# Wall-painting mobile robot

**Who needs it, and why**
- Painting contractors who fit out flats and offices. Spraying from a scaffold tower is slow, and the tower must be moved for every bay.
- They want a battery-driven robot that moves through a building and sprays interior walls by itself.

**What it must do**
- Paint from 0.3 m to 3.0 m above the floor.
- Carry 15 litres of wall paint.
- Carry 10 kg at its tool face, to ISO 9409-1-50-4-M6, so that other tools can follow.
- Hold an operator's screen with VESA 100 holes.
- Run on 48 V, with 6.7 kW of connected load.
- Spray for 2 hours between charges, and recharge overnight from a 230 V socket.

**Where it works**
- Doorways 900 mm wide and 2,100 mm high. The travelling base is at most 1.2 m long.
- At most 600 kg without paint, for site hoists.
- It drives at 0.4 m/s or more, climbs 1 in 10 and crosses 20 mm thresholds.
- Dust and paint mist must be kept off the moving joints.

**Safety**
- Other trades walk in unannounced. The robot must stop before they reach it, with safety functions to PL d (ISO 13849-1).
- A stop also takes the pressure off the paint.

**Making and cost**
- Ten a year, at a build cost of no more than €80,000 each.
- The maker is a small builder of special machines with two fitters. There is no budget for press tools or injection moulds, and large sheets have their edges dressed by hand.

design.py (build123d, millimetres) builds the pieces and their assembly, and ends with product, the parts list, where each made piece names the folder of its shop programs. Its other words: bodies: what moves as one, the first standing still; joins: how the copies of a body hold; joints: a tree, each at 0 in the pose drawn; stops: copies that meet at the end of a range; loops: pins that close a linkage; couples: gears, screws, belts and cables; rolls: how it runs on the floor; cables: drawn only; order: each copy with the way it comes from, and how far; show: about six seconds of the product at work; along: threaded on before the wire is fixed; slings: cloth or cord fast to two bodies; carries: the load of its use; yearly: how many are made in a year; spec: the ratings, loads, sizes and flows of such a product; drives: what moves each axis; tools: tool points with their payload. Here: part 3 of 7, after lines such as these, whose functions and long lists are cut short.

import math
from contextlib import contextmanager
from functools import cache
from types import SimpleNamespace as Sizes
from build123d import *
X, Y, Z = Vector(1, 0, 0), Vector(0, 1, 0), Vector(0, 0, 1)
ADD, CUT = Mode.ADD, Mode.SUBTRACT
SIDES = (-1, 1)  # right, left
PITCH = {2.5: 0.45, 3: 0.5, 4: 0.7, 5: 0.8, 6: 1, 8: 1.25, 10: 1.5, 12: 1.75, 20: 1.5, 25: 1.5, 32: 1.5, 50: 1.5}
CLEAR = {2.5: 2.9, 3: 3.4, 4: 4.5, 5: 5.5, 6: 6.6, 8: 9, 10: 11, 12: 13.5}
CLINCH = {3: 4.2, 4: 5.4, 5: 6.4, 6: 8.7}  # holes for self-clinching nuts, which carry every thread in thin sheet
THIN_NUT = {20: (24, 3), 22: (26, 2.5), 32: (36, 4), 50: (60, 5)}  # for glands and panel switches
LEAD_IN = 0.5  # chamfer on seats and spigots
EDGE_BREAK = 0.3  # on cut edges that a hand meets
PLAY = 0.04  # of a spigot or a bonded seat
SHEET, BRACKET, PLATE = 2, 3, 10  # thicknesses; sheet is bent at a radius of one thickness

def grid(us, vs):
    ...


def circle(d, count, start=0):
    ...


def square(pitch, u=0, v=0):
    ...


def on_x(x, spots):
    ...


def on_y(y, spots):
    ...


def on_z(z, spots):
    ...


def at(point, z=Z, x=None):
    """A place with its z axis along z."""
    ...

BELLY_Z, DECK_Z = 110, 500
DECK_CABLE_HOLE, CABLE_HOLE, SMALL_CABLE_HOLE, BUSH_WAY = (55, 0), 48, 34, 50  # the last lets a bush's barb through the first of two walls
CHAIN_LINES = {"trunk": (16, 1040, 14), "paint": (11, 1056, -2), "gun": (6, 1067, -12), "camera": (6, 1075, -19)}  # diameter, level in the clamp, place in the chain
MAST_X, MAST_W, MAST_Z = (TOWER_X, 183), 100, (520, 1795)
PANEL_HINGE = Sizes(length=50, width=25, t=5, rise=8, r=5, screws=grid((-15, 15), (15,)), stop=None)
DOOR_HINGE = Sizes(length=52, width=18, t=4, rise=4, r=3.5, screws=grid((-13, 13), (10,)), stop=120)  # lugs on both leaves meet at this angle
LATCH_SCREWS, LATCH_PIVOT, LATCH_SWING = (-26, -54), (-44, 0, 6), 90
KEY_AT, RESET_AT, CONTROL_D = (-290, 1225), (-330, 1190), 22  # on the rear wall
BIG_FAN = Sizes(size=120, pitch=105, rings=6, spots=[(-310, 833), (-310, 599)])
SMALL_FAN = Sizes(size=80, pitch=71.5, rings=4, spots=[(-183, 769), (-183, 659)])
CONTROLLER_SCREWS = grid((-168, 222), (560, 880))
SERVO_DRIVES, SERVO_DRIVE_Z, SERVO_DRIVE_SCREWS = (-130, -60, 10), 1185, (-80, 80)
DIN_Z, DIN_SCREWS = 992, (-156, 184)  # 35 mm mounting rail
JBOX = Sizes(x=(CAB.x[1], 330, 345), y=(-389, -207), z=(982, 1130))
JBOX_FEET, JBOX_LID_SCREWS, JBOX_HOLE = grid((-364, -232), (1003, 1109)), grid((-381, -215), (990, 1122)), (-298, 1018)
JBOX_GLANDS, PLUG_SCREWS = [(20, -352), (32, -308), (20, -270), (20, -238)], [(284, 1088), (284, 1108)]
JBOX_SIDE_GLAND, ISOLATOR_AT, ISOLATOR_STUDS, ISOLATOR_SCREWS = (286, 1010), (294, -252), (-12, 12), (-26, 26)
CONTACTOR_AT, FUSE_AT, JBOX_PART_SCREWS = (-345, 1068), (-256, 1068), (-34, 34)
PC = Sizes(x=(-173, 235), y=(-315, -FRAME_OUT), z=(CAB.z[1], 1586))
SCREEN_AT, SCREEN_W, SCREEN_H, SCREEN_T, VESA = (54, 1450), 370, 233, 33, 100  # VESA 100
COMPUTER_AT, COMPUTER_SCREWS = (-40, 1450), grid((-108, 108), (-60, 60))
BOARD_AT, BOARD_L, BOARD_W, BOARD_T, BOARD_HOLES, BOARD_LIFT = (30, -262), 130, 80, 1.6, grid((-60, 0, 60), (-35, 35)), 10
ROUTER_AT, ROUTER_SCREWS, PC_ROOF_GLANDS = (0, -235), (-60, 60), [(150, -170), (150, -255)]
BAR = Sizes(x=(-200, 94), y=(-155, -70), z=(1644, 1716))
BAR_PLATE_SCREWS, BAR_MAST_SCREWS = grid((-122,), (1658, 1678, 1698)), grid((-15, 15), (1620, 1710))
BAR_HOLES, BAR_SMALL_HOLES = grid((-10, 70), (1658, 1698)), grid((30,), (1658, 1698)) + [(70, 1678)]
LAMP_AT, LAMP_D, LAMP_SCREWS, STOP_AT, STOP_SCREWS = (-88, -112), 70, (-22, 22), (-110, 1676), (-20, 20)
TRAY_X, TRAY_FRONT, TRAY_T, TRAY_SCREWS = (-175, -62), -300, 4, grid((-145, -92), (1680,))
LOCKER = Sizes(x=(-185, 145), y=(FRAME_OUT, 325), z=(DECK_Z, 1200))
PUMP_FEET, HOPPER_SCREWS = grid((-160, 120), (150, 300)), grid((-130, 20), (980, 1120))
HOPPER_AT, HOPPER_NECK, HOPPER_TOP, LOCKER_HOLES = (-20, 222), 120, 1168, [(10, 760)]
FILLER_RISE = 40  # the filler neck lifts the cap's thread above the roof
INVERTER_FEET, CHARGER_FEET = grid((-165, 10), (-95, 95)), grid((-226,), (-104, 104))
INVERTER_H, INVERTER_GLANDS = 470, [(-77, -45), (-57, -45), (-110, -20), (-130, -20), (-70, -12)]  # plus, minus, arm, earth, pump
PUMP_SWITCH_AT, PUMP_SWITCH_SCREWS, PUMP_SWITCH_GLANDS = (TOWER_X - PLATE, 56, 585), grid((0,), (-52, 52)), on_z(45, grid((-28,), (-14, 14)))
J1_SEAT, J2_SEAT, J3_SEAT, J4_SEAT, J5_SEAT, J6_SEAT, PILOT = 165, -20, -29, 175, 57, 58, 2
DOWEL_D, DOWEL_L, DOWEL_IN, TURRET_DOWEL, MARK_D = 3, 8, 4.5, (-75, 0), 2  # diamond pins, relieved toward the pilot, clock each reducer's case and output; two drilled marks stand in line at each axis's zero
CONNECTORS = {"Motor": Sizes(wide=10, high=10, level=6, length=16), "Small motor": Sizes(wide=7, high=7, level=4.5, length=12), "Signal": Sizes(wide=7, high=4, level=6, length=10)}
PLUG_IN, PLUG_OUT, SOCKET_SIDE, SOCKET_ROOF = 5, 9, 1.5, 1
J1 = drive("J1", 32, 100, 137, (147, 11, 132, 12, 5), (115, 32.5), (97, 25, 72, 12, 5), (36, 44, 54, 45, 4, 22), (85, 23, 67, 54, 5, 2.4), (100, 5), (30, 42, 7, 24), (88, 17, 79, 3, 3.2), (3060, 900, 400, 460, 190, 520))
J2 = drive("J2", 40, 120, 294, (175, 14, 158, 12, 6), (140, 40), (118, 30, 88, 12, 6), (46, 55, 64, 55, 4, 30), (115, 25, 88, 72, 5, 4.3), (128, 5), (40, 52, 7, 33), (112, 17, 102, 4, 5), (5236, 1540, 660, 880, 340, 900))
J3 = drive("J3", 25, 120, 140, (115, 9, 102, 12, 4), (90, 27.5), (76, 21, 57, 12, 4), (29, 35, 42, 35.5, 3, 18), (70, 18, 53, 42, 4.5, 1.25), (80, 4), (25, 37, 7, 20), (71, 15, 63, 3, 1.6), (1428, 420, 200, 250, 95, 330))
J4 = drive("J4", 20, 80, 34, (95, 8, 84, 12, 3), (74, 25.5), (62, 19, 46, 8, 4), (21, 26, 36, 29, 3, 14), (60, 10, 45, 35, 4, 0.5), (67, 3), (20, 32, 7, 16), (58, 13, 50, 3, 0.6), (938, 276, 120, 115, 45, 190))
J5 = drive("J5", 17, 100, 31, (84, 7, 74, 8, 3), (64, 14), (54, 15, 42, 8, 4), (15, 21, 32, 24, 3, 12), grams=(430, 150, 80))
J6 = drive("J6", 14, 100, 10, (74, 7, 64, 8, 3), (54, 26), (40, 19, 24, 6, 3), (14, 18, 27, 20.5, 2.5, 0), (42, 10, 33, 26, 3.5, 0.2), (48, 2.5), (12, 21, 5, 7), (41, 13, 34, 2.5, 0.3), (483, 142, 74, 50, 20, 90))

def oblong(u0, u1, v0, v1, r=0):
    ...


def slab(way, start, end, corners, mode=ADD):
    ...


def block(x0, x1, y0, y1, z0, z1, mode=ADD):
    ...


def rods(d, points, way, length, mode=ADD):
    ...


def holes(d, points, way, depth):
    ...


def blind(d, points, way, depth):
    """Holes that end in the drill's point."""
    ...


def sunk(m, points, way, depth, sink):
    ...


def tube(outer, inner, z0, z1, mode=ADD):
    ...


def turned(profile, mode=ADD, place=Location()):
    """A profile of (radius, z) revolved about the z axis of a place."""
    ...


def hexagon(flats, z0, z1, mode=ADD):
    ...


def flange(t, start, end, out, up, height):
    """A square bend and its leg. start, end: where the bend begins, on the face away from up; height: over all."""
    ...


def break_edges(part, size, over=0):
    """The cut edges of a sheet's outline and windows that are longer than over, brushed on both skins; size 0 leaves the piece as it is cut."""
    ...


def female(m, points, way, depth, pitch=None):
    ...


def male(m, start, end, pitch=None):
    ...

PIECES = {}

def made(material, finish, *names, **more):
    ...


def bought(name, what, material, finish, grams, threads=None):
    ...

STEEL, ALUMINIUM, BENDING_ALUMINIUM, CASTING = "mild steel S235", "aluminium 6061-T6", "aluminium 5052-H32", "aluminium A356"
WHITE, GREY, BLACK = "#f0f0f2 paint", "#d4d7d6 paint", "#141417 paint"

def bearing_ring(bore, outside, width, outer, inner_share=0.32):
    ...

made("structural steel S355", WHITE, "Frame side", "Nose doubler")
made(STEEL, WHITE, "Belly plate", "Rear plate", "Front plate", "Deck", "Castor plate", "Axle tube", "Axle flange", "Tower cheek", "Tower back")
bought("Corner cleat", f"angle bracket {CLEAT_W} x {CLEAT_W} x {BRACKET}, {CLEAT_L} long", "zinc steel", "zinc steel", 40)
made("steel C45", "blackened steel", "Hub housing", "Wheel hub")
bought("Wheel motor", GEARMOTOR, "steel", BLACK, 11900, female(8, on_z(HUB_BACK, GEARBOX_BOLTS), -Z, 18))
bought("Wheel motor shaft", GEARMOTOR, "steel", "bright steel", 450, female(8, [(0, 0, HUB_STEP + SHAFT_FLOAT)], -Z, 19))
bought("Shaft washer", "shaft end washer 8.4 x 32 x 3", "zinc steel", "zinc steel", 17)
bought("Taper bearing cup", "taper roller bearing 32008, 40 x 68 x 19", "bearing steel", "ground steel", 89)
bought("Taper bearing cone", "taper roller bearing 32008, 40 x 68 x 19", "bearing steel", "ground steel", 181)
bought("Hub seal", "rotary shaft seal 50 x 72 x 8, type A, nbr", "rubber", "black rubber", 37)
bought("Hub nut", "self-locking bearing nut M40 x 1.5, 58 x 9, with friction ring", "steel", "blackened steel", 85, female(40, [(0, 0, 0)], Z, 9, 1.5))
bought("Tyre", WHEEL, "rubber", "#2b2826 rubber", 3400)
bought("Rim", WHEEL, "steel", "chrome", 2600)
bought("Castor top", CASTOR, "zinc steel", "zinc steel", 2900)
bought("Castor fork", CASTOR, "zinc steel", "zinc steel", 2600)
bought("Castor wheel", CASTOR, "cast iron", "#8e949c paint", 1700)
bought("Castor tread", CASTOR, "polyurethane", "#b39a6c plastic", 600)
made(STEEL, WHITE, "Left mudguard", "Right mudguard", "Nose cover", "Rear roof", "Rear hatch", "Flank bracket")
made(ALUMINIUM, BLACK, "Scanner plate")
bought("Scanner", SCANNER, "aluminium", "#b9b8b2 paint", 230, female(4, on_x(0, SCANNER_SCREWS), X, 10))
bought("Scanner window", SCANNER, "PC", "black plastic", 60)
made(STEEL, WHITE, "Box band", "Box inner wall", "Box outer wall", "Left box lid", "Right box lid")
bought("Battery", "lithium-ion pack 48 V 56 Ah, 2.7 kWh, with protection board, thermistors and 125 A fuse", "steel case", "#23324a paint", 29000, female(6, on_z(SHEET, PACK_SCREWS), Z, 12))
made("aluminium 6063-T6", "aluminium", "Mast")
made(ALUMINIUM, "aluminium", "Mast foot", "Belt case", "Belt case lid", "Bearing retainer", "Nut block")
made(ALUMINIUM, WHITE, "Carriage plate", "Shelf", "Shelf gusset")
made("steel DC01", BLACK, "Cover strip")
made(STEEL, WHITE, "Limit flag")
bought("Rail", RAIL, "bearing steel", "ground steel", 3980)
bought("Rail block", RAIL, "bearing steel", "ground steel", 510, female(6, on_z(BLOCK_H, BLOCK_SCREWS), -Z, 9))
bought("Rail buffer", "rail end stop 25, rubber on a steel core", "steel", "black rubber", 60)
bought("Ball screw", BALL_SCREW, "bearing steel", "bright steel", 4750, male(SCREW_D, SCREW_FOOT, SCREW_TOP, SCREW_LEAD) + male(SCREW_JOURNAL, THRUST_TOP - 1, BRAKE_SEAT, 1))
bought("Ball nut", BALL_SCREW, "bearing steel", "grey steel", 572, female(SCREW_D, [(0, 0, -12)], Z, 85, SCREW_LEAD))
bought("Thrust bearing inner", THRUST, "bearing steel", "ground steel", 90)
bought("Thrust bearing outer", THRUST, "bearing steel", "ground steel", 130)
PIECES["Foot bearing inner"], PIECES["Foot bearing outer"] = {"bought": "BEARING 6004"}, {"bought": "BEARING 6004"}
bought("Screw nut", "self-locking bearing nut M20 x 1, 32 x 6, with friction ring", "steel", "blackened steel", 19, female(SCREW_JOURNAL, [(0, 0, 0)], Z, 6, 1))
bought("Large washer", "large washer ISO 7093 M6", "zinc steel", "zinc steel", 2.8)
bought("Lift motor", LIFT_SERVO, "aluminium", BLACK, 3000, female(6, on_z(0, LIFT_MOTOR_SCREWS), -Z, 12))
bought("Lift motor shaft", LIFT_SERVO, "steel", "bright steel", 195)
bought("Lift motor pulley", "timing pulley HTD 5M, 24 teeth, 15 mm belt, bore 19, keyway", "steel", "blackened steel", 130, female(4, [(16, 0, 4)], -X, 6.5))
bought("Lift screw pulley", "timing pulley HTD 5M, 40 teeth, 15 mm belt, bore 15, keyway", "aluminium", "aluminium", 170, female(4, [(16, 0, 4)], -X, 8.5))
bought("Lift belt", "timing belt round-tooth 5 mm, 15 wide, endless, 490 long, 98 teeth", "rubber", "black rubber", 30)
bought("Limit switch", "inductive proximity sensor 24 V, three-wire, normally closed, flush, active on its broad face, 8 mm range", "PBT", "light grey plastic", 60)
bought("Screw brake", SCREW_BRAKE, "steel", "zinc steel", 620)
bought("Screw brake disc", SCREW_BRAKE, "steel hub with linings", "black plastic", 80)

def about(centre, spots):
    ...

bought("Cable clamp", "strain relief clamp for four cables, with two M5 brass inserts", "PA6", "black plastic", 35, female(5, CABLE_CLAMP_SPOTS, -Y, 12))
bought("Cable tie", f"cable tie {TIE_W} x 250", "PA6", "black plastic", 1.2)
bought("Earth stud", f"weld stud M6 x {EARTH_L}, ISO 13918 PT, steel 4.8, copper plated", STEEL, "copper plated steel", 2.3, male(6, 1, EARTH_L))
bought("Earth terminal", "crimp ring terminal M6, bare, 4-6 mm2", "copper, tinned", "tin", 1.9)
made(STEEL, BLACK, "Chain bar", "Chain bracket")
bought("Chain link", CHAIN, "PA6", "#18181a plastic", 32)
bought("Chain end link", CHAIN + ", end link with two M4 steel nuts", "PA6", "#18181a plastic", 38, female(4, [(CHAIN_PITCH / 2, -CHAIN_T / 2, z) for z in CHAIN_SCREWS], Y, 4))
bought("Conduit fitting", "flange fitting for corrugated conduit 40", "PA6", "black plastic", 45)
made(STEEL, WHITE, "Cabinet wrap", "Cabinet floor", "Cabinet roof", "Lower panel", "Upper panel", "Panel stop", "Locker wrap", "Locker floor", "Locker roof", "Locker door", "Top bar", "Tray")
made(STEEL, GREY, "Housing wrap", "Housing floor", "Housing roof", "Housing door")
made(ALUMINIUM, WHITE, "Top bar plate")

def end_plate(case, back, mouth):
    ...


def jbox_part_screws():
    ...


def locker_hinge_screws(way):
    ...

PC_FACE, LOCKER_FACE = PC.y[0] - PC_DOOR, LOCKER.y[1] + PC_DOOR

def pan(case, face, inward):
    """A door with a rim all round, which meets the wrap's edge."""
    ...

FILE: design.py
def make_locker_floor():
    with BuildPart() as floor:
        end_plate(LOCKER, *LOCKER.y)
        holes(CLEAR[8], on_z(0, PUMP_FEET), Z, SHEET)
    return floor.part


def make_locker_roof():
    with BuildPart() as roof:
        end_plate(LOCKER, *LOCKER.y)
        holes(HOPPER_NECK + 16, on_z(0, [HOPPER_AT]), Z, SHEET)
    return roof.part


def make_locker_door(edge=EDGE_BREAK):
    with BuildPart() as door:
        pan(LOCKER, LOCKER_FACE, -1)
        holes(CLINCH[4], on_x(LOCKER.x[1], locker_hinge_screws(-1)), -X, SHEET)
        for z in range(560, 700, 22):  # air comes in at the pump's motor, and leaves by the fan
            slab("y", LOCKER_FACE - SHEET, LOCKER_FACE, oblong(-130, 90, z, z + 8, 4), CUT)
        break_edges(door.part, edge)
    return door.part


def make_top_bar():
    t, top = BRACKET, BAR.z[1]
    x0, x1, y0, y1, h = BAR.x[0] + 2 * t, BAR.x[1] - 2 * t, BAR.y[0] + 2 * t, BAR.y[1], BAR.z[1] - BAR.z[0]
    with BuildPart() as bar:
        block(x0, x1, y0, y1, top - t, top)
        for a, b, out in (((x0, y0), (x1, y0), -Y), ((x0, y0), (x0, y1), -X), ((x1, y0), (x1, y1), X)):
            flange(t, *on_z(top, [a, b]), out, -Z, h)
        block(x1, BAR.x[1], BAR.y[0], BAR.y[0] + t, BAR.z[0], top - 3 * t)  # the long side butts on the plate
        holes(CLEAR[4], on_z(top, about(LAMP_AT, grid(LAMP_SCREWS, (0,)))), -Z, t)
        holes(16, on_z(top, [LAMP_AT]), -Z, t)
        holes(CLEAR[4], on_x(BAR.x[0], about(STOP_AT, grid(STOP_SCREWS, (0,)))), X, t)
        holes(16, on_x(BAR.x[0], [STOP_AT]), X, t)
        holes(CLINCH[5], on_x(BAR.x[1], BAR_PLATE_SCREWS), -X, t)
        holes(CLINCH[5], on_y(BAR.y[0], TRAY_SCREWS), Y, t)
        holes(9, on_y(BAR.y[0], BAR_HOLES), Y, t)
        holes(CLEAR[4], on_y(BAR.y[0], BAR_SMALL_HOLES), Y, t)
    return bar.part


def make_top_bar_plate():
    with BuildPart() as plate:
        slab("x", BAR.x[1], MAST_X[0], oblong(BAR.y[0] - 1, 40, PC.z[1] + 4, 1730, 14))
        holes(CLEAR[8], on_x(BAR.x[1], BAR_MAST_SCREWS), X, 6)
        holes(CLEAR[5], on_x(BAR.x[1], BAR_PLATE_SCREWS), X, 6)
    return plate.part


def make_tray():
    t, low, back = TRAY_T, BAR.z[0] - 6, BAR.y[0]
    x0, x1, y1 = TRAY_X[0] + 2 * t, TRAY_X[1] - 2 * t, back - 2 * t
    with BuildPart() as tray:
        block(x0, x1, TRAY_FRONT, y1, low, low + t)
        flange(t, (x0, y1, low), (x1, y1, low), Y, Z, 56)
        for x, out in ((x0, -X), (x1, X)):
            flange(t, (x, TRAY_FRONT + 30, low), (x, y1, low), out, Z, 66)
            ends = x + out.X * t, x + out.X * 2 * t
            slab("x", *ends, [(TRAY_FRONT + 30, low + 16), (y1 - 32, low + 66), (TRAY_FRONT + 30, low + 66)], CUT)
            slab("x", *ends, [(TRAY_FRONT + 54, low + 17, 4), (y1 - 12, low + 17, 6), (y1 - 12, low + 54, 6), (y1 - 30, low + 54, 6)], CUT)
        holes(CLEAR[5], on_y(back, TRAY_SCREWS), -Y, t)
    return tray.part


# ---- Fittings
LATCH, FRICTION_HINGE, STOP_HINGE = "adjustable draw latch 62 x 20 with edge hook, 500 N", "torque hinge 50 x 50, acetal, set by a screw up to 4 N m", "torque hinge 52 x 36, zinc, 1 N m, with a stop at 120 degrees"
bought("Latch base", LATCH, "zinc steel", "zinc steel", 9)
bought("Latch lever", LATCH, "zinc steel", "zinc steel", 14)
for part in ("leaf", "flap"):
    bought(f"Panel hinge {part}", FRICTION_HINGE, "acetal (POM)", "black plastic", 14)
    bought(f"Door hinge {part}", STOP_HINGE, "zinc", "#70747a paint", 28)
bought("Key switch", "key switch 22 mm, 1 NO, 60 V 2 A, IP65", "stainless steel", "stainless steel", 45, male(CONTROL_D, 0, -12, 1))
bought("Reset button", "push button 22 mm, 1 NO, 24 V 2 A, IP65", "stainless steel", "#2a5cc8 plastic", 30, male(CONTROL_D, 0, -12, 1))


def make_latch_base():
    x, _, z = LATCH_PIVOT
    with BuildPart() as base:
        slab("z", 0, 1.5, oblong(-60, -20, -9, 9, 2))
        for side in SIDES:
            slab("y", side * 7.6, side * 9, [(x - 4, 1.5), (x + 4, 1.5), (x + 4, z + 4, 4), (x - 4, z + 4, 4)])
        rods(3, [(x, -9, z)], Y, 18)
        holes(CLEAR[3], on_z(0, grid(LATCH_SCREWS, (0,))), Z, 1.5)
    return base.part


def make_latch_lever():
    x, _, z = LATCH_PIVOT
    with BuildPart() as lever:
        slab("y", -7.5, 7.5, [(x - 4.5, 1.5, 4.5), (-31, 1.5), (-31, z + 4, 3), (x - 4.5, z + 4)])
        rods(2.5, [(-36, -6, z), (-36, 6, z)], X, 37)  # bail
        slab("y", -10, 10, [(0, -16), (2, -16), (2, 8, 2), (-4, 8), (-4, 4), (0, 4)])  # hook over the panel's edge
        holes(3.1, [(x, -9, z)], Y, 18)
    return lever.part


def hinge_half(h, pin):
    """The axis runs along x; the other half is this one turned about z."""
    end, near = h.length / 2, h.r + 0.2
    with BuildPart() as leaf:
        slab("z", 0, h.t, [(-end, near), (end, near), (end, h.width, 3), (-end, h.width, 3)])
        for x in (-end, 0):
            rods(2 * h.r, [(x + 0.05, 0, h.rise)], X, end / 2 - 0.1)
            block(x + 0.05, x + end / 2 - 0.05, 0, near + 1, 1, h.t)
        if h.stop:
            lean = math.tan(math.radians(90 - h.stop / 2))
            for side in SIDES:
                slab("x", side * (end - 6), side * end, [(near, h.t), (9, h.t), (9, h.rise + 9 * lean), (near, h.rise + near * lean)])
        rods(h.r + 0.1 * (not pin), [(-end, 0, h.rise)], X, h.length, ADD if pin else CUT)
        holes(CLEAR[4], on_z(0, h.screws), Z, h.t)
    return leaf.part


def make_panel_hinge_leaf():
    return hinge_half(PANEL_HINGE, True)


def make_panel_hinge_flap():
    return hinge_half(PANEL_HINGE, False)


def make_door_hinge_leaf():
    return hinge_half(DOOR_HINGE, True)


def make_door_hinge_flap():
    return hinge_half(DOOR_HINGE, False)


def control_barrel():
    r = CONTROL_D / 2
    turned([(0, -36), (r - 1, -36), (r - 1, -12), (r, -12), (r, 0), (r + 2.5, 0), (r + 1, 2.5), (0, 2.5)])


def make_key_switch():
    with BuildPart() as switch:
        control_barrel()
        slab("y", -1, 1, [(-3, 2.5), (3, 2.5), (9, 10, 3), (9, 20, 6), (-9, 20, 6), (-9, 10, 3)])  # key
    return switch.part


def make_reset_button():
    with BuildPart() as button:
        control_barrel()
        rods(16, [(0, 0, 2.5)], Z, 1.5)
    return button.part


for label, fan, flow, grams in (("Big", BIG_FAN, 135, 170), ("Small", SMALL_FAN, 64, 85)):
    what = f"cabinet fan {fan.size} mm with tapped corners, 24 V 4 W, {flow} m3/h"
    bought(f"{label} fan frame", what, "PBT", "black plastic", 0.6 * grams, female(4, on_z(0, square(fan.pitch)), -Z, 25))
    bought(f"{label} fan rotor", what, "PBT", "dark grey plastic", 0.4 * grams)
    bought(f"{label} grille", f"fan guard {fan.size} with filter mat", "PA6", "#2c2d31 plastic", 0.2 * grams)


def fan_frame(fan):
    half = fan.size / 2
    with BuildPart() as frame:
        slab("z", -25, 0, oblong(-half, half, -half, half, 5))
        holes(fan.size - 4, [(0, 0, 0)], -Z, 25)
        block(-half + 1, half - 1, -2, 2, -25, -22)
        block(-2, 2, -half + 1, half - 1, -25, -22)
        rods(0.36 * fan.size, [(0, 0, -25)], Z, 3)
        rods(8, [(0, 0, -22)], Z, 14)
        holes(4, on_z(0, square(fan.pitch)), -Z, 25)
    return frame.part


def fan_rotor(fan):
    with BuildPart() as rotor:
        rods(0.36 * fan.size, [(0, 0, -21.9)], Z, 20)
        with Locations((0, 0, -12)):
            with PolarLocations(0.31 * fan.size, 7):
                Box(0.3 * fan.size, 0.17 * fan.size, 1.4, rotation=(42, 0, 0))
        holes(8.1, [(0, 0, -22)], Z, 14.2)
    return rotor.part


def grille(fan):
    half, step = fan.size / 2, (fan.size - 26) / fan.rings
    with BuildPart() as guard:
        slab("z", 0, 4, oblong(-half, half, -half, half, 4))
        for k in range(fan.rings):
            tube(fan.size - 6 - k * step, fan.size - 6 - (k + 0.68) * step, 0, 4, CUT)
        with Locations((0, 0, 2)):
            for turn in (45, -45):
                Box(fan.size, 3, 4, rotation=(0, 0, turn))
        holes(CLEAR[4], on_z(0, square(fan.pitch)), Z, 4)
    return guard.part


def make_big_fan_frame():
    return fan_frame(BIG_FAN)


def make_big_fan_rotor():
    return fan_rotor(BIG_FAN)


def make_big_grille():
    return grille(BIG_FAN)


def make_small_fan_frame():
    return fan_frame(SMALL_FAN)


def make_small_fan_rotor():
    return fan_rotor(SMALL_FAN)


def make_small_grille():
    return grille(SMALL_FAN)


# ---- Junction box
JUNCTION, GLAND_X = "junction box 182 x 148 x 83, polycarbonate, IP66", 298
bought("Junction box", JUNCTION, "PC", "#c4c9cf plastic", 340, female(4, on_x(JBOX.x[1], JBOX_LID_SCREWS), -X, 14))
bought("Junction box lid", "lid with foamed-in seal for " + JUNCTION, "PC", "#c4c9cf plastic", 130)
bought("Contactor", "main contactor 48 V 250 A, 24 V coil, with precharge", "PBT", "black plastic", 430)
bought("Main fuse", "bolted fuse 200 A 80 V in its holder", "PBT", "#403c38 plastic", 140)
bought("Charging plug", "two-pole battery connector 50 A", "PC", "#b3202a plastic", 45)
bought("Isolator", "battery isolator switch 48 V 250 A, surface mounted, sealed, with padlock eye", "PA6", "#2a2c30 plastic", 150)
for m, cable, finish, grams in ((20, "7 to 13", "light grey", 13), (32, "13 to 21", "light grey", 36), (50, "27 to 35", "black", 85)):
    bought(f"Gland M{m}", f"dome cable gland M{m} for {cable} mm, without lock nut", "PA6", f"{finish} plastic", grams, male(m, 0, -9))

for m in THIN_NUT:
    pitch = 1 if m == CONTROL_D else PITCH[m]
    bought(f"Thin nut M{m}", f"hex lock nut M{m}x{pitch}, {THIN_NUT[m][0]} across flats, {THIN_NUT[m][1]} high", "brass", "nickel", round(m * m / 90), female(m, [(0, 0, 0)], Z, THIN_NUT[m][1], pitch))


def make_junction_box():
    (back, mouth, _), (y0, y1), (z0, z1) = JBOX.x, JBOX.y, JBOX.z
    with BuildPart() as case:
        slab("x", back, mouth, oblong(y0, y1, z0, z1, 6))
        slab("x", back + 4, mouth, oblong(y0 + 5, y1 - 5, z0 + 5, z1 - 5, 3), CUT)
        rods(13, on_x(back + 4, JBOX_LID_SCREWS), X, mouth - back - 4)
        holes(4, on_x(mouth, JBOX_LID_SCREWS), -X, 14)
        holes(CLEAR[4], on_x(back, JBOX_FEET + jbox_part_screws()), X, 4)
        holes(BUSH_WAY, on_x(back, [JBOX_HOLE]), X, 4)
        holes(CLEAR[3], on_y(y0, PLUG_SCREWS), Y, 5)
        for m, y in JBOX_GLANDS:
            holes(m + 0.5, [(GLAND_X, y, z0)], Z, 5)
        holes(20.5, on_y(y0, [JBOX_SIDE_GLAND]), Y, 5)
        holes(CLEAR[8], on_z(z1, about(ISOLATOR_AT, grid((0,), ISOLATOR_STUDS))), -Z, 5)
        holes(CLEAR[3], on_z(z1, about(ISOLATOR_AT, grid((0,), ISOLATOR_SCREWS))), -Z, 5)
    return case.part


def make_junction_box_lid():
    _, mouth, face = JBOX.x
    with BuildPart() as lid:
        slab("x", mouth, face, oblong(*JBOX.y, *JBOX.z, 6))
        chamfer(lid.faces().sort_by(Axis.X)[-1].edges(), 1.5)
        slab("x", mouth, face - 3, oblong(JBOX.y[0] + 15, JBOX.y[1] - 15, JBOX.z[0] + 5, JBOX.z[1] - 5, 3), CUT)
        sunk(4, on_x(face, JBOX_LID_SCREWS), -X, face - mouth, 5)
    return lid.part


def footed(width):
    slab("x", 0, 4, oblong(-width / 2, width / 2, -40, 40, 6))
    holes(CLEAR[4], on_x(0, grid((0,), JBOX_PART_SCREWS)), X, 4)


def make_contactor():
    with BuildPart() as contactor:
        footed(30)
        rods(54, [(0, 0, 0)], X, 52)
        rods(8, on_x(52, grid((-13, 13), (0,))), X, 12)
    return contactor.part


def make_main_fuse():
    with BuildPart() as fuse:
        footed(28)
        block(4, 30, -13, 13, -28, 28)
        rods(8, on_x(30, grid((0,), (-19, 19))), X, 12)
    return fuse.part


def make_isolator():
    with BuildPart() as switch:
        slab("z", 0, 8, oblong(-20, 20, -33, 33, 8))
        rods(32, [(0, 0, 8)], Z, 5)
        slab("x", -4, 4, [(-20, 13), (20, 13), (20, 21, 3), (8, 21), (-20, 16)])  # handle
        holes(4, [(-4, 14, 17)], X, 8)
        rods(8, on_z(0, grid((0,), ISOLATOR_STUDS)), -Z, 18)
        holes(CLEAR[3], on_z(0, grid((0,), ISOLATOR_SCREWS)), Z, 8)
    return switch.part


def make_charging_plug():
    with BuildPart() as plug:
        slab("y", -16, 0, oblong(266, 302, 1080, 1132, 3))
        block(269, 299, -13, -3, 1122, 1132, CUT)
        holes(CLEAR[3], on_y(0, PLUG_SCREWS), -Y, 16)
    return plug.part


def gland(m):
    with BuildPart() as fitting:
        turned([(0, -9), (m / 2, -9), (m / 2, 16), (m / 2 + 2, 16), (m / 2 + 1, 26, 4), (0, 26)])
        hexagon(m + 5, 0, 5)
        hexagon(m + 5, 8, 18)
        holes(0.68 * m, [(0, 0, -9)], Z, 35)
    return fitting.part


def make_gland_m20():
    return gland(20)


def make_gland_m32():
    return gland(32)


def make_gland_m50():
    return gland(50)


# ---- Electrics; what hangs on a back wall stands out toward -y
DIN_UNITS = {"Converter": ("DC converter 48 V to 24 V, 360 W, with remote input", -130, 40, 760),
             "Safety relay": ("programmable safety controller 24 V, PL e, eight two-channel inputs, four two-channel outputs 2 A with off-delay, six field select outputs, safety bus", -87, 46, 350),
             "Breakers": ("DC circuit breakers, six poles, 10 to 50 A", -10, 108, 720), "Terminals": ("distribution blocks 250 A for plus, minus and earth", 85, 82, 420),
             "Network switch": ("Ethernet switch, 8 ports, 24 V", 152, 52, 400)}  # unit, x, width, grams
for name, (what, _, _, grams) in DIN_UNITS.items():
    bought(name, what + ", clips on a 35 mm rail", "PC", "#e2c21c plastic" if "Safety" in name else "light grey plastic", grams)
bought("Rail end stop", "end bracket 12 for a 35 mm rail", "PA6", "light grey plastic", 8)
bought("Mounting rail", "top-hat rail 35 x 7.5, EN 60715", "zinc steel", "zinc steel", 130)
bought("Arm controller", "six-axis robot controller, 230 V 2 kVA, with 24 V logic supply, safe stop 1 and 2, safe zones, safe torque off and brake outputs", "steel", "#2b2d31 paint", 33000)
bought("Servo drive", "servo drive 48 V, 20 A rated, 60 A peak, with safe stop 1 and 2, safe speed, safe torque off, 2 A brake output and two limit inputs with 24 V sensor supply", "aluminium", "#30343a paint", 900)
bought("Inverter", "sine inverter 48 V to 230 V, 5 kW, 10 kW for 10 s, IP65, with residual-current breaker, a fuse for each output and heat cut-out", "aluminium", "#2a5caa paint", 23000)
bought("Charger", "battery charger 230 V to 48 V 25 A, IP66, with fused and earthed mains inlet", "aluminium", WHITE, 3200)
bought("Computer", "fanless industrial computer, 24 V 60 W, with inertial sensor", "aluminium", "#3a3d42 paint", 3500)
bought("Router", "wireless router 24 V 12 W", "ABS", "#121214 plastic", 500, female(4, on_z(0, grid(ROUTER_SCREWS, (0,))), Z, 10))
MONITOR, TOWER_LAMP, STOP = "touch monitor 15.6 inch, 24 V 15 W, VESA 100", "signal tower 70, red and green LED, 24 V", "emergency stop station, 40 mm head, 2 NC"
bought("Monitor", MONITOR, "ABS", "#121316 plastic", 1700, female(4, on_y(0, square(VESA)), -Y, 10))
bought("Screen seal", MONITOR, "rubber", "black rubber", 10)
bought("Screen", MONITOR, "glass", "#3558b0 plastic", 400)
bought("Lamp base", TOWER_LAMP, "PC", "black plastic", 110, female(4, on_z(0, grid(LAMP_SCREWS, (0,))), Z, 10))
bought("Green lamp", TOWER_LAMP, "PC", "#12a860 plastic", 70)
bought("Red lamp", TOWER_LAMP, "PC", "#a81e22 plastic", 70)
bought("Lamp cap", TOWER_LAMP, "PC", "black plastic", 20)
bought("Stop housing", STOP, "PC", "#e6c01a plastic", 110, female(4, on_z(0, grid(STOP_SCREWS, (0,))), Z, 10))
bought("Stop button", STOP, "PA6", "red plastic", 14)
PIECES["Board standoff"] = {"bought": f"STANDOFF M3x{BOARD_LIFT + SHEET}"}
made("FR4", "green", "Interface board")


def din_unit(name):
    width = DIN_UNITS[name][2]
    with BuildPart() as unit:
        slab("x", -width / 2, width / 2, [(-3, -48), (-3, 48), (-70, 48), (-70, 26), (-105, 26), (-105, -26), (-70, -26), (-70, -48)])
        block(-width / 2, width / 2, -7.5, -3, -13.6, 13.6, CUT)
        block(-width / 2, width / 2, -7.5, -6.4, -17.5, 17.5, CUT)
    return unit.part


def make_converter():
    return din_unit("Converter")


def make_safety_relay():
    return din_unit("Safety relay")


def make_breakers():
    return din_unit("Breakers")


def make_terminals():
    return din_unit("Terminals")


def make_network_switch():
    return din_unit("Network switch")


def make_rail_end_stop():
    with BuildPart() as stop:
        block(-6, 6, -16, -7.5, -22, 22)
        block(-6, 6, -7.5, -1, -12.4, 12.4)
        holes(CLEAR[4], [(0, 0, 0)], -Y, 16)
    return stop.part


def make_mounting_rail():
    with BuildPart() as rail:
        half = [(0, 13.5), (-6.5, 13.5), (-6.5, 17.5), (-7.5, 17.5), (-7.5, 12.5), (-1, 12.5)]
        slab("x", DIN_SCREWS[0] - 10, DIN_SCREWS[-1] + 10, half + [(y, -z) for y, z in half[::-1]])
        holes(CLEAR[4], on_y(0, grid(DIN_SCREWS, (0,))), -Y, 1)
    return rail.part


def ears(spots, m=4, thickness=6):
    """The back plate by which a unit is screwed to a wall."""
    xs, zs = zip(*spots)
    slab("y", -thickness, 0, oblong(min(xs) - 8, max(xs) + 8, min(zs) - 8, max(zs) + 8, 3))
    holes(CLEAR[m], on_y(0, spots), -Y, thickness)


def make_arm_controller():
    with BuildPart() as controller:
        ears(CONTROLLER_SCREWS, 6)
        slab("y", -262, -6, oblong(-158, 212, DECK_Z + 10, 925, 4))
        for x in (-110, -30, 50, 130):  # sockets
            block(x, x + 55, -230, -195, 925, 940)
        for z in range(560, 880, 40):  # louvres
            block(-120, 174, -262, -259, z, z + 16, CUT)
    return controller.part


def make_servo_drive():
    with BuildPart() as servo:
        ears(grid((0,), SERVO_DRIVE_SCREWS))
        block(-26, 26, -130, -6, -72, 72)
        for z in (-55, -15, 25):  # plugs
            block(-18, 0, -144, -130, z, z + 30)
        for x in (6, 14, 22):
            block(x - 2, x + 1, -130, -90, -72, 72, CUT)
    return servo.part


def make_inverter():
    with BuildPart() as inverter:
        slab("z", 0, 6, oblong(-177, 22, -106, 106, 6))
        slab("z", 6, INVERTER_H, oblong(-175, 20, -84, 84, 12))
        for y in range(-60, 61, 15):
            block(-175, -163, y - 3, y + 3, 30, 450, CUT)
        slab("z", INVERTER_H - 50, INVERTER_H, oblong(-150, -35, -86, 5, 8))  # sealed cover over the terminals
        rods(18, on_z(INVERTER_H, INVERTER_GLANDS), Z, 14)
        holes(11, on_z(INVERTER_H, INVERTER_GLANDS), Z, 14)
        holes(CLEAR[6], on_z(0, INVERTER_FEET), Z, 6)
    return inverter.part


def make_charger():
    with BuildPart() as charger:
        slab("z", 0, 6, oblong(-262, -190, -114, 114, 4))
        slab("z", 6, 105, oblong(-262, -190, -95, 95, 4))
        holes(CLEAR[6], on_z(0, CHARGER_FEET), Z, 6)
    return charger.part


def make_computer():
    with BuildPart() as computer:
        ears(COMPUTER_SCREWS)
        block(-98, 98, -76, -6, -85, 85)
        for x in range(-84, 85, 14):
            block(x - 3, x + 3, -76, -64, -85, 85, CUT)
    return computer.part


def make_router():
    with BuildPart() as router:
        slab("z", 0, 42, oblong(-95, 95, -62, 62, 30))
        chamfer(router.faces().sort_by(Axis.Z)[-1].edges(), 16)
        holes(4, on_z(0, grid(ROUTER_SCREWS, (0,))), Z, 10)
    return router.part


def screen_glass(room):
    """15.6 inch, 16 to 9."""
    return oblong(-172 - room, 172 + room, -92 - room, 102 + room)


def make_monitor():
    with BuildPart() as monitor:
        slab("y", -SCREEN_T, -12, oblong(-SCREEN_W / 2, SCREEN_W / 2, -SCREEN_H / 2, SCREEN_H / 2, 6))
        slab("y", -12, 0, oblong(-150, 150, -90, 90, 12))
        slab("y", -SCREEN_T, 4 - SCREEN_T, screen_glass(1.5), CUT)
        holes(4, on_y(0, square(VESA)), -Y, 10)
    return monitor.part


def make_screen_seal():
    with BuildPart() as seal:
        slab("y", 3 - SCREEN_T, 4 - SCREEN_T, screen_glass(1.5))
        slab("y", 3 - SCREEN_T, 4 - SCREEN_T, screen_glass(-6), CUT)
    return seal.part


def make_screen():
    with BuildPart() as screen:
        slab("y", 1 - SCREEN_T, 3 - SCREEN_T, screen_glass(0))
    return screen.part


LAMP_LEVELS = (0, 48, 102, 156, 167)


def make_lamp_base():
    with BuildPart() as base:
        turned([(6, 0), (LAMP_D / 2 - 5, 0), (LAMP_D / 2, 22), (LAMP_D / 2, LAMP_LEVELS[1]), (6, LAMP_LEVELS[1])])
        holes(4, on_z(0, grid(LAMP_SCREWS, (0,))), Z, 10)
    return base.part


def lamp_tier(k):
    with BuildPart() as tier:
        low, high = LAMP_LEVELS[k:k + 2]
        turned([(0, low), (LAMP_D / 2, low), (LAMP_D / 2, low + 6), (LAMP_D / 2 - 1, low + 7), (LAMP_D / 2 - 1, high), (0, high)])
    return tier.part


def make_green_lamp():
    return lamp_tier(1)


def make_red_lamp():
    return lamp_tier(2)


def make_lamp_cap():
    with BuildPart() as cap:
        turned([(0, LAMP_LEVELS[3]), (LAMP_D / 2, LAMP_LEVELS[3]), (LAMP_D / 2, LAMP_LEVELS[4], 6), (0, LAMP_LEVELS[4])])
    return cap.part


def make_stop_housing():
    with BuildPart() as housing:
        slab("z", 0, 32, oblong(-32, 32, -30, 30, 10))
        turned([(0, 32), (27, 32), (20, 48), (0, 48)])
        holes(4, on_z(0, grid(STOP_SCREWS, (0,))), Z, 10)
    return housing.part


def make_stop_button():
    with BuildPart() as button:
        turned([(0, 48), (11, 48), (11, 56), (20, 56), (20, 70, 7), (0, 72)])
    return button.part


def make_board_standoff():
    with BuildPart() as post:
        tube(CLINCH[3], 3, 0, BOARD_LIFT + SHEET)
    return post.part


def make_interface_board():
    with BuildPart() as board:
        block(-BOARD_L / 2, BOARD_L / 2, -BOARD_W / 2, BOARD_W / 2, 0, BOARD_T)
        holes(3.2, on_z(0, BOARD_HOLES), Z, BOARD_T)
    return board.part


# ---- Paint supply
HOPPER_THREAD, CAP_THREAD = ({"d": HOPPER_NECK, "pitch": 4, "from": [*HOPPER_AT, HOPPER_TOP + rise + 10], "to": [*HOPPER_AT, HOPPER_TOP + rise + 26]} for rise in (0, FILLER_RISE))
PUMP_INLET, PUMP_OUTLET, PUMP_PRIME, HOPPER_RETURN = (70, 240, 790), (48, 190, 720), (40, 298, 649), (105, 295, 820)  # the outlet looks straight at its hole in the locker's back
FILTER_X, FILTER_L, FERRULE_L, HOSE_BEND = -12, 122, 50, 45  # the filter lies level, and is drawn out through the open door
LEVEL_PORT = (95, 175, 820)
DUMP_PORT, DUMP_RETURN, PORT_D, PORT_L, PORT_PITCH = (70, 272, 740), (70, 284, 820), 13.2, 10, 1.337  # G1/4
PUMP_PORT, PUMP_UNION = (Vector(port) - Z * (DECK_Z + SHEET) for port in (DUMP_PORT, PUMP_OUTLET))
bought("Paint pump", "airless piston pump 230 V 2.2 kW, up to 227 bar and 6 l/min, with 60 mesh filter, pressure control with 0 to 10 V signal, prime and relief valve and heat cut-out", "aluminium", "#1f4fa0 paint", 27000,
       female(PORT_D, [PUMP_PORT], -Y, PORT_L + 2, PORT_PITCH) + [{**female(PORT_D, [PUMP_UNION], -Y, PORT_L + 2, PORT_PITCH)[0], "male": True}])
bought("Hose end", "swaged hose end with swivel nut G1/4, 350 bar", "stainless steel", "stainless steel", 45, female(PORT_D, [(0, 0, 0)], Z, PORT_L, PORT_PITCH))
bought("Level switch", "capacitive level switch for sticky liquids, G1/4, 24 V, three-wire", "stainless steel", "stainless steel", 60, male(PORT_D, 0, -PORT_L, PORT_PITCH))
bought("Pump contactor", "enclosed two-pole contactor 230 V 18 A AC-3, coil 24 V 3 W, IP65, with glands", "PC", "light grey plastic", 480)
bought("Dump valve", "solenoid valve for paint, G1/4, 250 bar, normally open, 24 V 18 W", "stainless steel", "stainless steel", 420, male(PORT_D, 0, -PORT_L, PORT_PITCH))
bought("Paint hopper", "paint hopper 17 l with strainer, two return spigots, a G1/4 port and four M6 brass inserts", "HDPE", "#e8e6dc plastic", 1800,
       female(6, on_y(LOCKER.y[0] + SHEET, HOPPER_SCREWS), Y, 12) + female(PORT_D, [LEVEL_PORT], Z, 19, PORT_PITCH) + [{"male": True, **HOPPER_THREAD}])
bought("Filler neck", "neck extension 120 with sealed flange", "HDPE", "black plastic", 130, [{"male": False, **HOPPER_THREAD}, {"male": True, **CAP_THREAD}])
bought("Hopper cap", "vented screw cap 120", "HDPE", "black plastic", 100, [{"male": False, **CAP_THREAD}])


def make_paint_pump():
    with BuildPart() as pump:
        slab("z", 0, 6, oblong(-175, 135, 135, 315, 10))
        slab("y", 168, 285, oblong(-10, 105, 6, 190, 24))  # gear case
        rods(130, [(-165, 226, 90)], X, 160)  # motor
        block(-140, -60, 190, 262, 6, 40)
        rods(56, [(*PUMP_INLET[:2], 185)], Z, PUMP_INLET[2] - DECK_Z - SHEET - 185)  # cylinder with its ball valves
        x, y, z = PUMP_UNION
        block(FILTER_X, x + 18, y, y + 28, 185, z + 20)  # manifold
        rods(PORT_D, [PUMP_UNION], -Y, PORT_L + 2)
        rods(44, [(FILTER_X, y, z)], Y, FILTER_L - 12)  # filter
        slab("y", y + FILTER_L - 12, y + FILTER_L, about((FILTER_X, z), circle(34, 6)))  # its cap
        rods(34, [(40, 280, 130)], Y, 30)  # prime valve
        rods(30, [PUMP_PORT], -Y, 12)  # spare pressure port
        holes(PORT_D, [PUMP_PORT], -Y, PORT_L + 2)
        holes(CLEAR[8], on_z(0, PUMP_FEET), Z, 6)
    return pump.part


def make_dump_valve():
    with BuildPart() as valve:
        rods(PORT_D, [(0, 0, 0)], -Z, PORT_L)
        hexagon(27, 0, 24)
        rods(8, [(0, 0, 12)], X, 28)  # outlet
        rods(36, [(0, 0, 24)], Z, 38)  # coil
    return valve.part


def make_hose_end():
    with BuildPart() as fitting:
        hexagon(19, 0, 15)
        rods(15, [(0, 0, 0)], Z, FERRULE_L)
        holes(PORT_D, [(0, 0, 0)], Z, PORT_L)
        holes(5, [(0, 0, 0)], Z, FERRULE_L)
        holes(CHAIN_LINES["paint"][0], [(0, 0, FERRULE_L)], -Z, 28)
    return fitting.part


def make_level_switch():
    with BuildPart() as switch:
        rods(9, [(0, 0, 0)], -Z, 34)  # probe
        rods(PORT_D, [(0, 0, 0)], -Z, PORT_L)
        hexagon(19, 0, 8)
        rods(16, [(0, 0, 0)], Z, 24)
    return switch.part


def make_pump_contactor():
    with BuildPart() as contactor:
        slab("x", -4, 0, oblong(-12, 12, -60, 60, 4))
        slab("x", -50, 0, oblong(-28, 28, -45, 45, 6))
        rods(18, PUMP_SWITCH_GLANDS, Z, 14)
        holes(9, PUMP_SWITCH_GLANDS, Z, 14)
        holes(CLEAR[4], on_x(0, PUMP_SWITCH_SCREWS), -X, 4)
    return contactor.part


def make_paint_hopper():
    y0, top = LOCKER.y[0] + SHEET, HOPPER_TOP
    with BuildPart() as hopper:
        slab("y", y0, y0 + 200, [(-175, 880, 20), (40, 835, 20), (135, 835, 20), (135, top, 20), (-175, top, 20)])
        slab("y", y0 + 14, y0 + 196, [(-171, 884, 16), (40, 839, 16), (131, 839, 16), (131, top - 4, 16), (-171, top - 4, 16)], CUT)
        rods(HOPPER_NECK, on_z(top, [HOPPER_AT]), Z, 26)
        holes(HOPPER_NECK - 10, on_z(top - 4, [HOPPER_AT]), Z, 30)
        for spot, outside, bore in (((*PUMP_INLET[:2], 820), 36, 22), (HOPPER_RETURN, 14, 8), (DUMP_RETURN, 14, 8), (LEVEL_PORT, 28, PORT_D)):
            rods(outside, [spot], Z, 17)
            holes(bore, [spot], Z, 25)
        holes(6, on_y(y0, HOPPER_SCREWS), Y, 12)
    return hopper.part


def make_filler_neck():  # its flange covers the roof's hole, so that a spill runs off outside
    r, roof = HOPPER_NECK / 2, LOCKER.z[1] - HOPPER_TOP
    with BuildPart() as neck:
        turned([(r, 10), (r + 4, 10), (r + 4, roof), (r + 22, roof), (r + 22, roof + 3), (r, roof + 6), (r, FILLER_RISE + 26), (r - 5, FILLER_RISE + 26), (r - 5, 26), (r, 26)], place=Pos(*HOPPER_AT, HOPPER_TOP))
    return neck.part


def make_hopper_cap():
    r = HOPPER_NECK / 2
    with BuildPart() as cap:
        turned([(r, 10), (r + 4, 10), (r + 4, 56, 4), (1.5, 56), (1.5, 52), (r - 4, 52), (r - 4, 26), (r, 26)], place=Pos(*HOPPER_AT, HOPPER_TOP + FILLER_RISE))
    return cap.part


# ================================================================ Arm drives: z along the joint, the reducer's seat on z = 0, the motor below
for j in (J1, J2, J3, J4, J5, J6):
    unit = f"strain wave reducer size {j.size} with flanged case, crossed rollers and lip seals, ratio {j.ratio}, {j.torque} N m lasting, hollow shaft {j.bore}"
    bought(f"{j.name} reducer", unit, "alloy steel", "grey steel", j.grams[0], j.motor and female(j.tie_m, on_z(-j.depth, j.ties), Z, 3 * j.tie_m))
    bought(f"{j.name} reducer output", unit, "bearing steel", "bright steel", j.grams[1], female(j.out_m, on_z(j.out_z, j.out_screws), -Z, 2 * j.out_m + 1))
    bought(f"{j.name} wave generator", unit, "alloy steel", "bright steel", j.grams[2], female(j.in_m, on_z(j.input, j.in_screws), Z, 6.8))
    if j.liner:
        made("PA12", "white plastic", f"{j.name} liner")
    if j.motor:
        unit = f"frameless servo motor kit, stator {j.stator}, stack {j.stack}, rotor bore {j.rotor_bore}, {j.motor_torque} N m"
        bought(f"{j.name} stator", unit, "laminated silicon steel", "steel", 0.8 * j.grams[3])
        bought(f"{j.name} windings", unit, "copper", "copper", 0.2 * j.grams[3])
        bought(f"{j.name} rotor", unit, "steel ring with neodymium magnets", "nickel", j.grams[4])
        unit = f"spring-applied brake {j.brake_torque} N m, 24 V, bore {j.journal - 1}, {j.brake_d} x {j.brake_l}"
        bought(f"{j.name} brake", unit, "steel", "zinc steel", 0.88 * j.grams[5])
        bought(f"{j.name} brake disc", unit, "steel hub with linings", "black plastic", 0.12 * j.grams[5])
        unit = f"magnetic encoder ring and reader {j.journal + 10}, bore {j.journal - 2}, absolute multi-turn 18 bit, with steel spacers and a keyed six-pole socket for itself and the 24 V brake"
        bought(f"{j.name} encoder", unit, "FR4", "green", j.brake_d / 4)
        bought(f"{j.name} encoder ring", unit, "steel", "blackened steel", j.journal / 2)
        for ring in ("inner", "outer"):
            if j.journal < 30:
                PIECES[f"{j.name} bearing {ring}"] = {"bought": "BEARING " + {12: "6801", 20: "6804", 25: "6805"}[j.journal]}
            else:
                bought(f"{j.name} bearing {ring}", f"thin section bearing {j.journal} x {j.bearing_od} x 7, radial, clearance C3", "bearing steel", "ground steel", 0.42 * j.journal)
        made(ALUMINIUM, "aluminium", f"{j.name} motor can", f"{j.name} end shield")
        made("steel C45", "steel", f"{j.name} rotor shaft")
        made(ALUMINIUM, "aluminium", f"{j.name} lead plate")


def socket_screws(kind):
    c = CONNECTORS[kind]
    return on_z(-c.level, grid((3.5 - c.length,), (1 - c.wide / 2, c.wide / 2 - 1)))


for kind, rating, grams in (("Motor", "4.2 mm pitch, 600 V 9 A", 3), ("Small motor", "3 mm pitch, 600 V 5 A", 1.3)):
    bought(f"{kind} socket", f"keyed power socket for three phases and earth, each in a shroud, {rating}, with two M2.5 brass inserts", "PA6", "white plastic", grams, female(2.5, socket_screws(kind), Z, 4))
    bought(f"{kind} plug", f"latched power plug with four crimp contacts, {rating}", "PA6", "white plastic", 0.7 * grams)
bought("Signal plug", "latched signal plug with six crimp contacts, 2 mm pitch, 2 A", "PA6", "black plastic", 0.6)
RIM, SPIGOT, FLAT = 2, 2, 0.8  # stator's bare rim, spigots' length, depth of the flats that turn the brake
NOTCH_W, NOTCH_DEPTH = 5, 8  # the windings' lead leaves by a notch in the can and a hole in the shield, inside the seat's diameter
READ_HEAD, READ_GAP, LINER_PLAY, LINER_COLLAR = 4.2, 0.5, 0.3, (3, 1.5)
LINER_FLOAT = 0.5  # more play in the lead plate, which only keeps the liner off the shaft: the reducer's bearing guides the link


def reducer(j):
    with BuildPart() as case:
        r, top, room = (j.body - PLAY) / 2, j.out_z - PILOT - 1, j.out_d / 2 + 0.1
        boss = [(j.in_d / 2 + 3, -j.depth), (j.in_d / 2 + 3, -j.depth - SPIGOT), (j.stator / 2 - RIM, -j.depth - SPIGOT), (j.stator / 2 - RIM, -j.depth)] if j.motor else []
        turned([(j.shaft / 2 + 0.1, -j.depth), *boss, (r - 0.5, -j.depth), (r, 0.5 - j.depth), (r, 0), (j.od / 2, 0), (j.od / 2, j.flange_t), (r, j.flange_t), (r, top), (room, top), (room, 2), (j.shaft / 2 + 0.1, 2)])
        holes(CLEAR[j.m], on_z(0, j.flange_screws), Z, j.flange_t)
        holes(DOWEL_D, [(j.pcd / 2, 0, 0)], Z, j.flange_t)
        blind(MARK_D, [(-r, 0, top - 2)], X, 1)
        if j.motor:
            holes(j.tie_m, on_z(-j.depth, j.ties), Z, 3 * j.tie_m)
    return case.part


def reducer_output(j):
    with BuildPart() as disc:
        turned([(j.shaft / 2 + 0.1, 2.1), (j.out_d / 2, 2.1), (j.out_d / 2, j.out_z - 0.5), (j.out_d / 2 - 0.5, j.out_z), (j.shaft / 2 + 0.1, j.out_z)])
        holes(j.out_m, on_z(j.out_z, j.out_screws), -Z, 2 * j.out_m + 1)
        holes(DOWEL_D, [(j.out_pcd / 2, 0, j.out_z)], -Z, DOWEL_IN)
    return disc.part


def wave_generator(j):
    with BuildPart() as shaft:
        turned([(j.bore / 2, j.input), (j.in_d / 2, j.input), (j.in_d / 2, -j.depth - 0.2), (j.shaft / 2, -j.depth - 0.2), (j.shaft / 2, j.out_z - 1), (j.bore / 2, j.out_z - 1)])
        holes(j.in_m, on_z(j.input, j.in_screws), Z, 6.8)
    return shaft.part


def stator(j):
    with BuildPart() as stack:
        tube(j.stator, j.gap, j.stack_z - j.stack, j.stack_z)
        with Locations((0, 0, j.stack_z - j.stack / 2)):
            with PolarLocations(j.gap / 2, 12):  # slots
                Box(4.4, 1.6, j.stack, mode=CUT)
    return stack.part


def windings(j):
    with BuildPart() as coils:
        inner, outer = j.gap / 2 + 0.4, j.stator / 2 - RIM - 0.6
        for z, way in ((j.stack_z, 1), (j.stack_z - j.stack, -1)):
            turned([(inner, z), (outer, z), (outer, z + way * j.coil, 0.6), (inner, z + way * j.coil, 0.6)])
        with Locations((0, 0, j.stack_z - j.stack / 2)):
            with PolarLocations(j.gap / 2 + 1.4, 12):  # what lies in the slots
                Box(1.6, 1.6, j.stack)
    return coils.part


def rotor(j):
    with BuildPart() as ring:
        tube(j.gap - 1.2, j.rotor_bore, j.hub_end, j.input - 2)
        with Locations((0, 0, j.stack_z - j.stack / 2)):
            with PolarLocations(j.gap / 2 - 0.6, 10):  # between the magnets
                Box(3, 0.6, j.stack + 4, mode=CUT)
    return ring.part


def brake(j):
    with BuildPart() as body:
        r, hole, disc = j.brake_d / 2, j.journal / 2 + 3.1, j.brake_d / 2 - 7.5
        turned([(hole, j.shield_end), (r, j.shield_end), (r, j.brake_end + 0.6), (r - 0.6, j.brake_end), (hole, j.brake_end), (hole, j.shield_end - 5.1), (disc, j.shield_end - 5.1), (disc, j.shield_end - 2), (hole, j.shield_end - 2)])
        holes(CLEAR[j.brake_m], on_z(j.brake_end, j.brake_screws), Z, j.brake_l)
    return body.part


def flats(j, z0, z1, mode):
    for side in SIDES:
        across = j.journal / 2 - 0.5 - FLAT
        block(side * across, side * (across + 2), -j.journal / 4, j.journal / 4, z0, z1, mode)


def brake_disc(j):
    with BuildPart() as disc:
        tube(j.journal + 6, j.journal - 1, j.shield_end - 10, j.shield_end - 1)
        tube(j.brake_d - 16, j.journal, j.shield_end - 5.05, j.shield_end - 2.05)
        flats(j, j.shield_end - 10, j.shield_end - 1, ADD)
    return disc.part


def socket_mouth(j, kind):
    """Both sockets lie flat behind the lead plate, one on each side of the liner: x out of the mouth, z away from the plate."""
    return at((j.mouth, j.sockets[kind], j.plate_end - CONNECTORS[kind].level), -Z)


def plug_section(c, play):
    """One corner is cut off, as the key."""
    w, h = c.wide / 2 - play, c.high / 2 - play
    return [(-w, -h), (w - 1.5, -h), (w, 1.5 - h), (w, h), (-w, h)]


def receptacle(kind, foot=0):
    c = CONNECTORS[kind]
    half, top = c.wide / 2 + SOCKET_SIDE, c.high / 2 + SOCKET_ROOF
    with BuildPart() as socket:
        block(-c.length, 0, -half, half, -c.level - foot, top)
        slab("x", -PLUG_IN, 0, plug_section(c, 0), CUT)
        slab("y", -1.5, 1.5, [(0, top), (-2, top + 0.5), (-2, top)])  # the latch's ramp
        if not foot:
            holes(2.5, socket_screws(kind), Z, 4)
    return socket.part


def latched_plug(kind):
    c = CONNECTORS[kind]
    top, root = c.high / 2 + SOCKET_ROOF, PLUG_OUT - 1.5
    with BuildPart() as plug:
        slab("x", -PLUG_IN, PLUG_OUT, plug_section(c, 0.05))
        slab("y", -1.5, 1.5, [(PLUG_OUT, 0), (PLUG_OUT, top + 1.3), (-4, top + 1.3), (-4, top + 0.55), (-3, top + 0.05), (-2.05, top + 0.05), (-2.05, top + 0.55), (root, top + 0.55), (root, 0)])
    return plug.part


def make_motor_socket():
    return receptacle("Motor")


def make_small_motor_socket():
    return receptacle("Small motor")


def make_motor_plug():
    return latched_plug("Motor")


def make_small_motor_plug():
    return latched_plug("Small motor")


def make_signal_plug():
    return latched_plug("Signal")


def encoder(j):
    socket = socket_mouth(j, "Signal") * receptacle("Signal", j.board_end - j.plate_end)
    with BuildPart() as board:
        tube(j.brake_d, j.journal, j.board_end, j.brake_end - 5)
        rods(6, on_z(j.brake_end, j.brake_screws), -Z, j.brake_end - j.plate_top)
        block(-j.journal / 2 - 5, -j.journal / 2 - 1, -2, 2, j.brake_end - 5, j.brake_end - READ_HEAD)  # read head
        add(socket)
        holes(CLEAR[j.brake_m], on_z(j.brake_end, j.brake_screws), -Z, j.brake_end - j.plate_top)
    return board.part


def lead_plate(j):
    """It carries the motor's socket, and the liner's free end turns in it."""
    r, half = j.brake_d / 2, CONNECTORS["Signal"].length / 2 + 0.5
    x, y = j.mouth + 0.5 - half, j.sockets["Signal"] + half
    with BuildPart() as plate:
        rods(j.brake_d, [(0, 0, j.plate_end)], Z, BRACKET)
        slab("z", j.plate_end, j.plate_top, [(x - half, y, 1), (x - 0.3 * r, -r - 1), (x + 0.3 * r, -r - 1), (x + half, y, 1)], CUT)  # for the encoder's socket and the passing leads
        holes(CLEAR[j.brake_m], on_z(j.plate_end, j.brake_screws), Z, BRACKET)
        holes(CLEAR[2.5], moved(socket_mouth(j, j.power), socket_screws(j.power)), Z, BRACKET)
        if j.liner:
            holes(j.liner_hole + LINER_FLOAT, [(0, 0, j.plate_end)], Z, BRACKET)
    return plate.part


def encoder_ring(j):
    with BuildPart() as ring:
        tube(j.journal + 10, j.journal - 2 + PLAY, j.brake_end - READ_HEAD + READ_GAP, j.ring_seat)
    return ring.part

def bearing_inner(j):
    return bearing_ring(j.journal, j.bearing_od, j.bearing_w, False)


def bearing_outer(j):
    return bearing_ring(j.journal, j.bearing_od, j.bearing_w, True)


def motor_can_profile(j):
    c, r, bore, rim = LEAD_IN, j.body / 2 - 0.2, (j.stator + PLAY) / 2, j.stator / 2 - RIM + PLAY / 2
    return [(r, j.can_end), (r, -j.depth), (rim + c, -j.depth), (rim, -j.depth - c), (rim, j.stack_z), (bore, j.stack_z), (bore, j.can_end + c), (bore + c, j.can_end)]


def motor_can(j):
    with BuildPart() as can:
        turned(motor_can_profile(j))
        holes(CLEAR[j.tie_m], on_z(j.can_end, j.ties), Z, -j.depth - j.can_end)
        block(0, j.body / 2, -NOTCH_W / 2, NOTCH_W / 2, j.can_end, j.can_end + NOTCH_DEPTH, CUT)
    return can.part


def end_shield_profile(j):
    c, r, spigot, bore, top = LEAD_IN, j.body / 2 - 0.2, (j.stator - PLAY * (j.stator > 100)) / 2, (j.bearing_od + PLAY) / 2, j.can_end + SPIGOT
    return [(r, j.shield_end), (r, j.can_end), (spigot, j.can_end), (spigot, top - c), (spigot - c, top), (bore + c, top), (bore, top - c), (bore, j.can_end - j.bearing_w), (bore - 1.5, j.can_end - j.bearing_w), (bore - 1.5, j.shield_end)]


def end_shield(j):
    with BuildPart() as shield:
        turned(end_shield_profile(j))
        holes(CLEAR[j.tie_m], on_z(j.shield_end, j.ties), Z, j.can_end - j.shield_end)
        holes(j.lead_hole, [(j.lead_r, 0, j.shield_end)], Z, j.can_end - j.shield_end)
        holes(j.brake_m, on_z(j.shield_end, j.brake_screws), Z, j.can_end + SPIGOT - j.shield_end)
    return shield.part


def rotor_shaft_profile(j):
    c, journal, hub, spigot, bore = 0.3, j.journal / 2, (j.rotor_bore - PLAY) / 2, (j.bore - PLAY / 2) / 2, j.shaft_bore / 2
    return [(journal - 1 - c, j.end), (journal - 1, j.end + c), (journal - 1, j.ring_seat), (journal - 0.5, j.ring_seat), (journal - 0.5, j.shield_end + 1), (journal + j.tight / 2, j.shield_end + 1.5), (journal + j.tight / 2, j.can_end), (journal + 1.4, j.can_end), (journal + 1.4, j.hub_end), (hub - c, j.hub_end), (hub, j.hub_end + c),
            (hub, j.input - 2), (hub + 1.5, j.input - 2), (hub + 1.5, j.input), (spigot, j.input), (spigot, j.input + 4 - c), (spigot - c, j.input + 4), (bore, j.input + 4), (bore, j.end)]


def rotor_shaft(j):
    with BuildPart() as shaft:
        turned(rotor_shaft_profile(j))
        holes(CLEAR[j.in_m], on_z(j.hub_end, j.in_screws), Z, j.input - j.hub_end)
        flats(j, j.end, j.shield_end - 0.5, CUT)
    return shaft.part


def liner_ends(j):
    return j.plate_end - 2 if j.motor else j.input - 12, j.out_z + LINER_SEAT[j.name] + LINER_COLLAR[1]


def liner(j):
    """It insulates, and its mouths are rounded. Its collar is glued on the link that it turns with."""
    (low, high), outer, inner, (rim, t) = liner_ends(j), (j.liner - LINER_PLAY) / 2, j.liner / 2 - 1.2, LINER_COLLAR
    with BuildPart() as pipe:
        turned([(inner, low, 0.7), (outer, low, 0.3), (outer, high - t), (outer + rim, high - t), (outer + rim, high, 0.5), (inner, high, 2)])
    return pipe.part


def make_j1_reducer():
    return reducer(J1)


def make_j1_reducer_output():
    return reducer_output(J1)


def make_j1_wave_generator():
    return wave_generator(J1)


def make_j1_liner():
    return liner(J1)


def make_j1_stator():
    return stator(J1)


def make_j1_windings():
    return windings(J1)


def make_j1_rotor():
    return rotor(J1)


def make_j1_brake():
    return brake(J1)


def make_j1_brake_disc():
    return brake_disc(J1)


def make_j1_encoder():
    return encoder(J1)


def make_j1_lead_plate():
    return lead_plate(J1)


def make_j1_encoder_ring():
    return encoder_ring(J1)


def make_j1_bearing_inner():
    return bearing_inner(J1)


def make_j1_bearing_outer():
    return bearing_outer(J1)


def make_j1_motor_can():
    return motor_can(J1)


def make_j1_end_shield():
    return end_shield(J1)


def make_j1_rotor_shaft():
    return rotor_shaft(J1)


def make_j2_reducer():
    return reducer(J2)


def make_j2_reducer_output():
    return reducer_output(J2)


def make_j2_wave_generator():
    return wave_generator(J2)


def make_j2_liner():
    return liner(J2)


def make_j2_stator():
    return stator(J2)


def make_j2_windings():
    return windings(J2)


def make_j2_rotor():
    return rotor(J2)


def make_j2_brake():
    return brake(J2)


def make_j2_brake_disc():
    return brake_disc(J2)


def make_j2_encoder():
    return encoder(J2)


def make_j2_lead_plate():
    return lead_plate(J2)


def make_j2_encoder_ring():
    return encoder_ring(J2)


def make_j2_bearing_inner():
    return bearing_inner(J2)


def make_j2_bearing_outer():
    return bearing_outer(J2)


def make_j2_motor_can():
    return motor_can(J2)


def make_j2_end_shield():
    return end_shield(J2)


def make_j2_rotor_shaft():
    return rotor_shaft(J2)


def make_j3_reducer():
    return reducer(J3)


def make_j3_reducer_output():
    return reducer_output(J3)


def make_j3_wave_generator():
    return wave_generator(J3)


def make_j3_liner():
    return liner(J3)


def make_j3_stator():
    return stator(J3)


def make_j3_windings():
    return windings(J3)


def make_j3_rotor():
    return rotor(J3)


def make_j3_brake():
    return brake(J3)


def make_j3_brake_disc():
    return brake_disc(J3)


def make_j3_encoder():
    return encoder(J3)


def make_j3_lead_plate():
    return lead_plate(J3)


def make_j3_encoder_ring():
    return encoder_ring(J3)


def make_j3_bearing_inner():
    return bearing_inner(J3)


def make_j3_bearing_outer():
    return bearing_outer(J3)


def make_j3_motor_can():
    return motor_can(J3)


def make_j3_end_shield():
    return end_shield(J3)


def make_j3_rotor_shaft():
    return rotor_shaft(J3)


def make_j4_reducer():
    return reducer(J4)


def make_j4_reducer_output():
    return reducer_output(J4)


def make_j4_wave_generator():
    return wave_generator(J4)


def make_j4_liner():
    return liner(J4)


def make_j4_stator():
    return stator(J4)


def make_j4_windings():
    return windings(J4)


def make_j4_rotor():
    return rotor(J4)


def make_j4_brake():
    return brake(J4)


def make_j4_brake_disc():
    return brake_disc(J4)


def make_j4_encoder():
    return encoder(J4)


def make_j4_lead_plate():
    return lead_plate(J4)


def make_j4_encoder_ring():
    return encoder_ring(J4)


def make_j4_bearing_inner():
    return bearing_inner(J4)
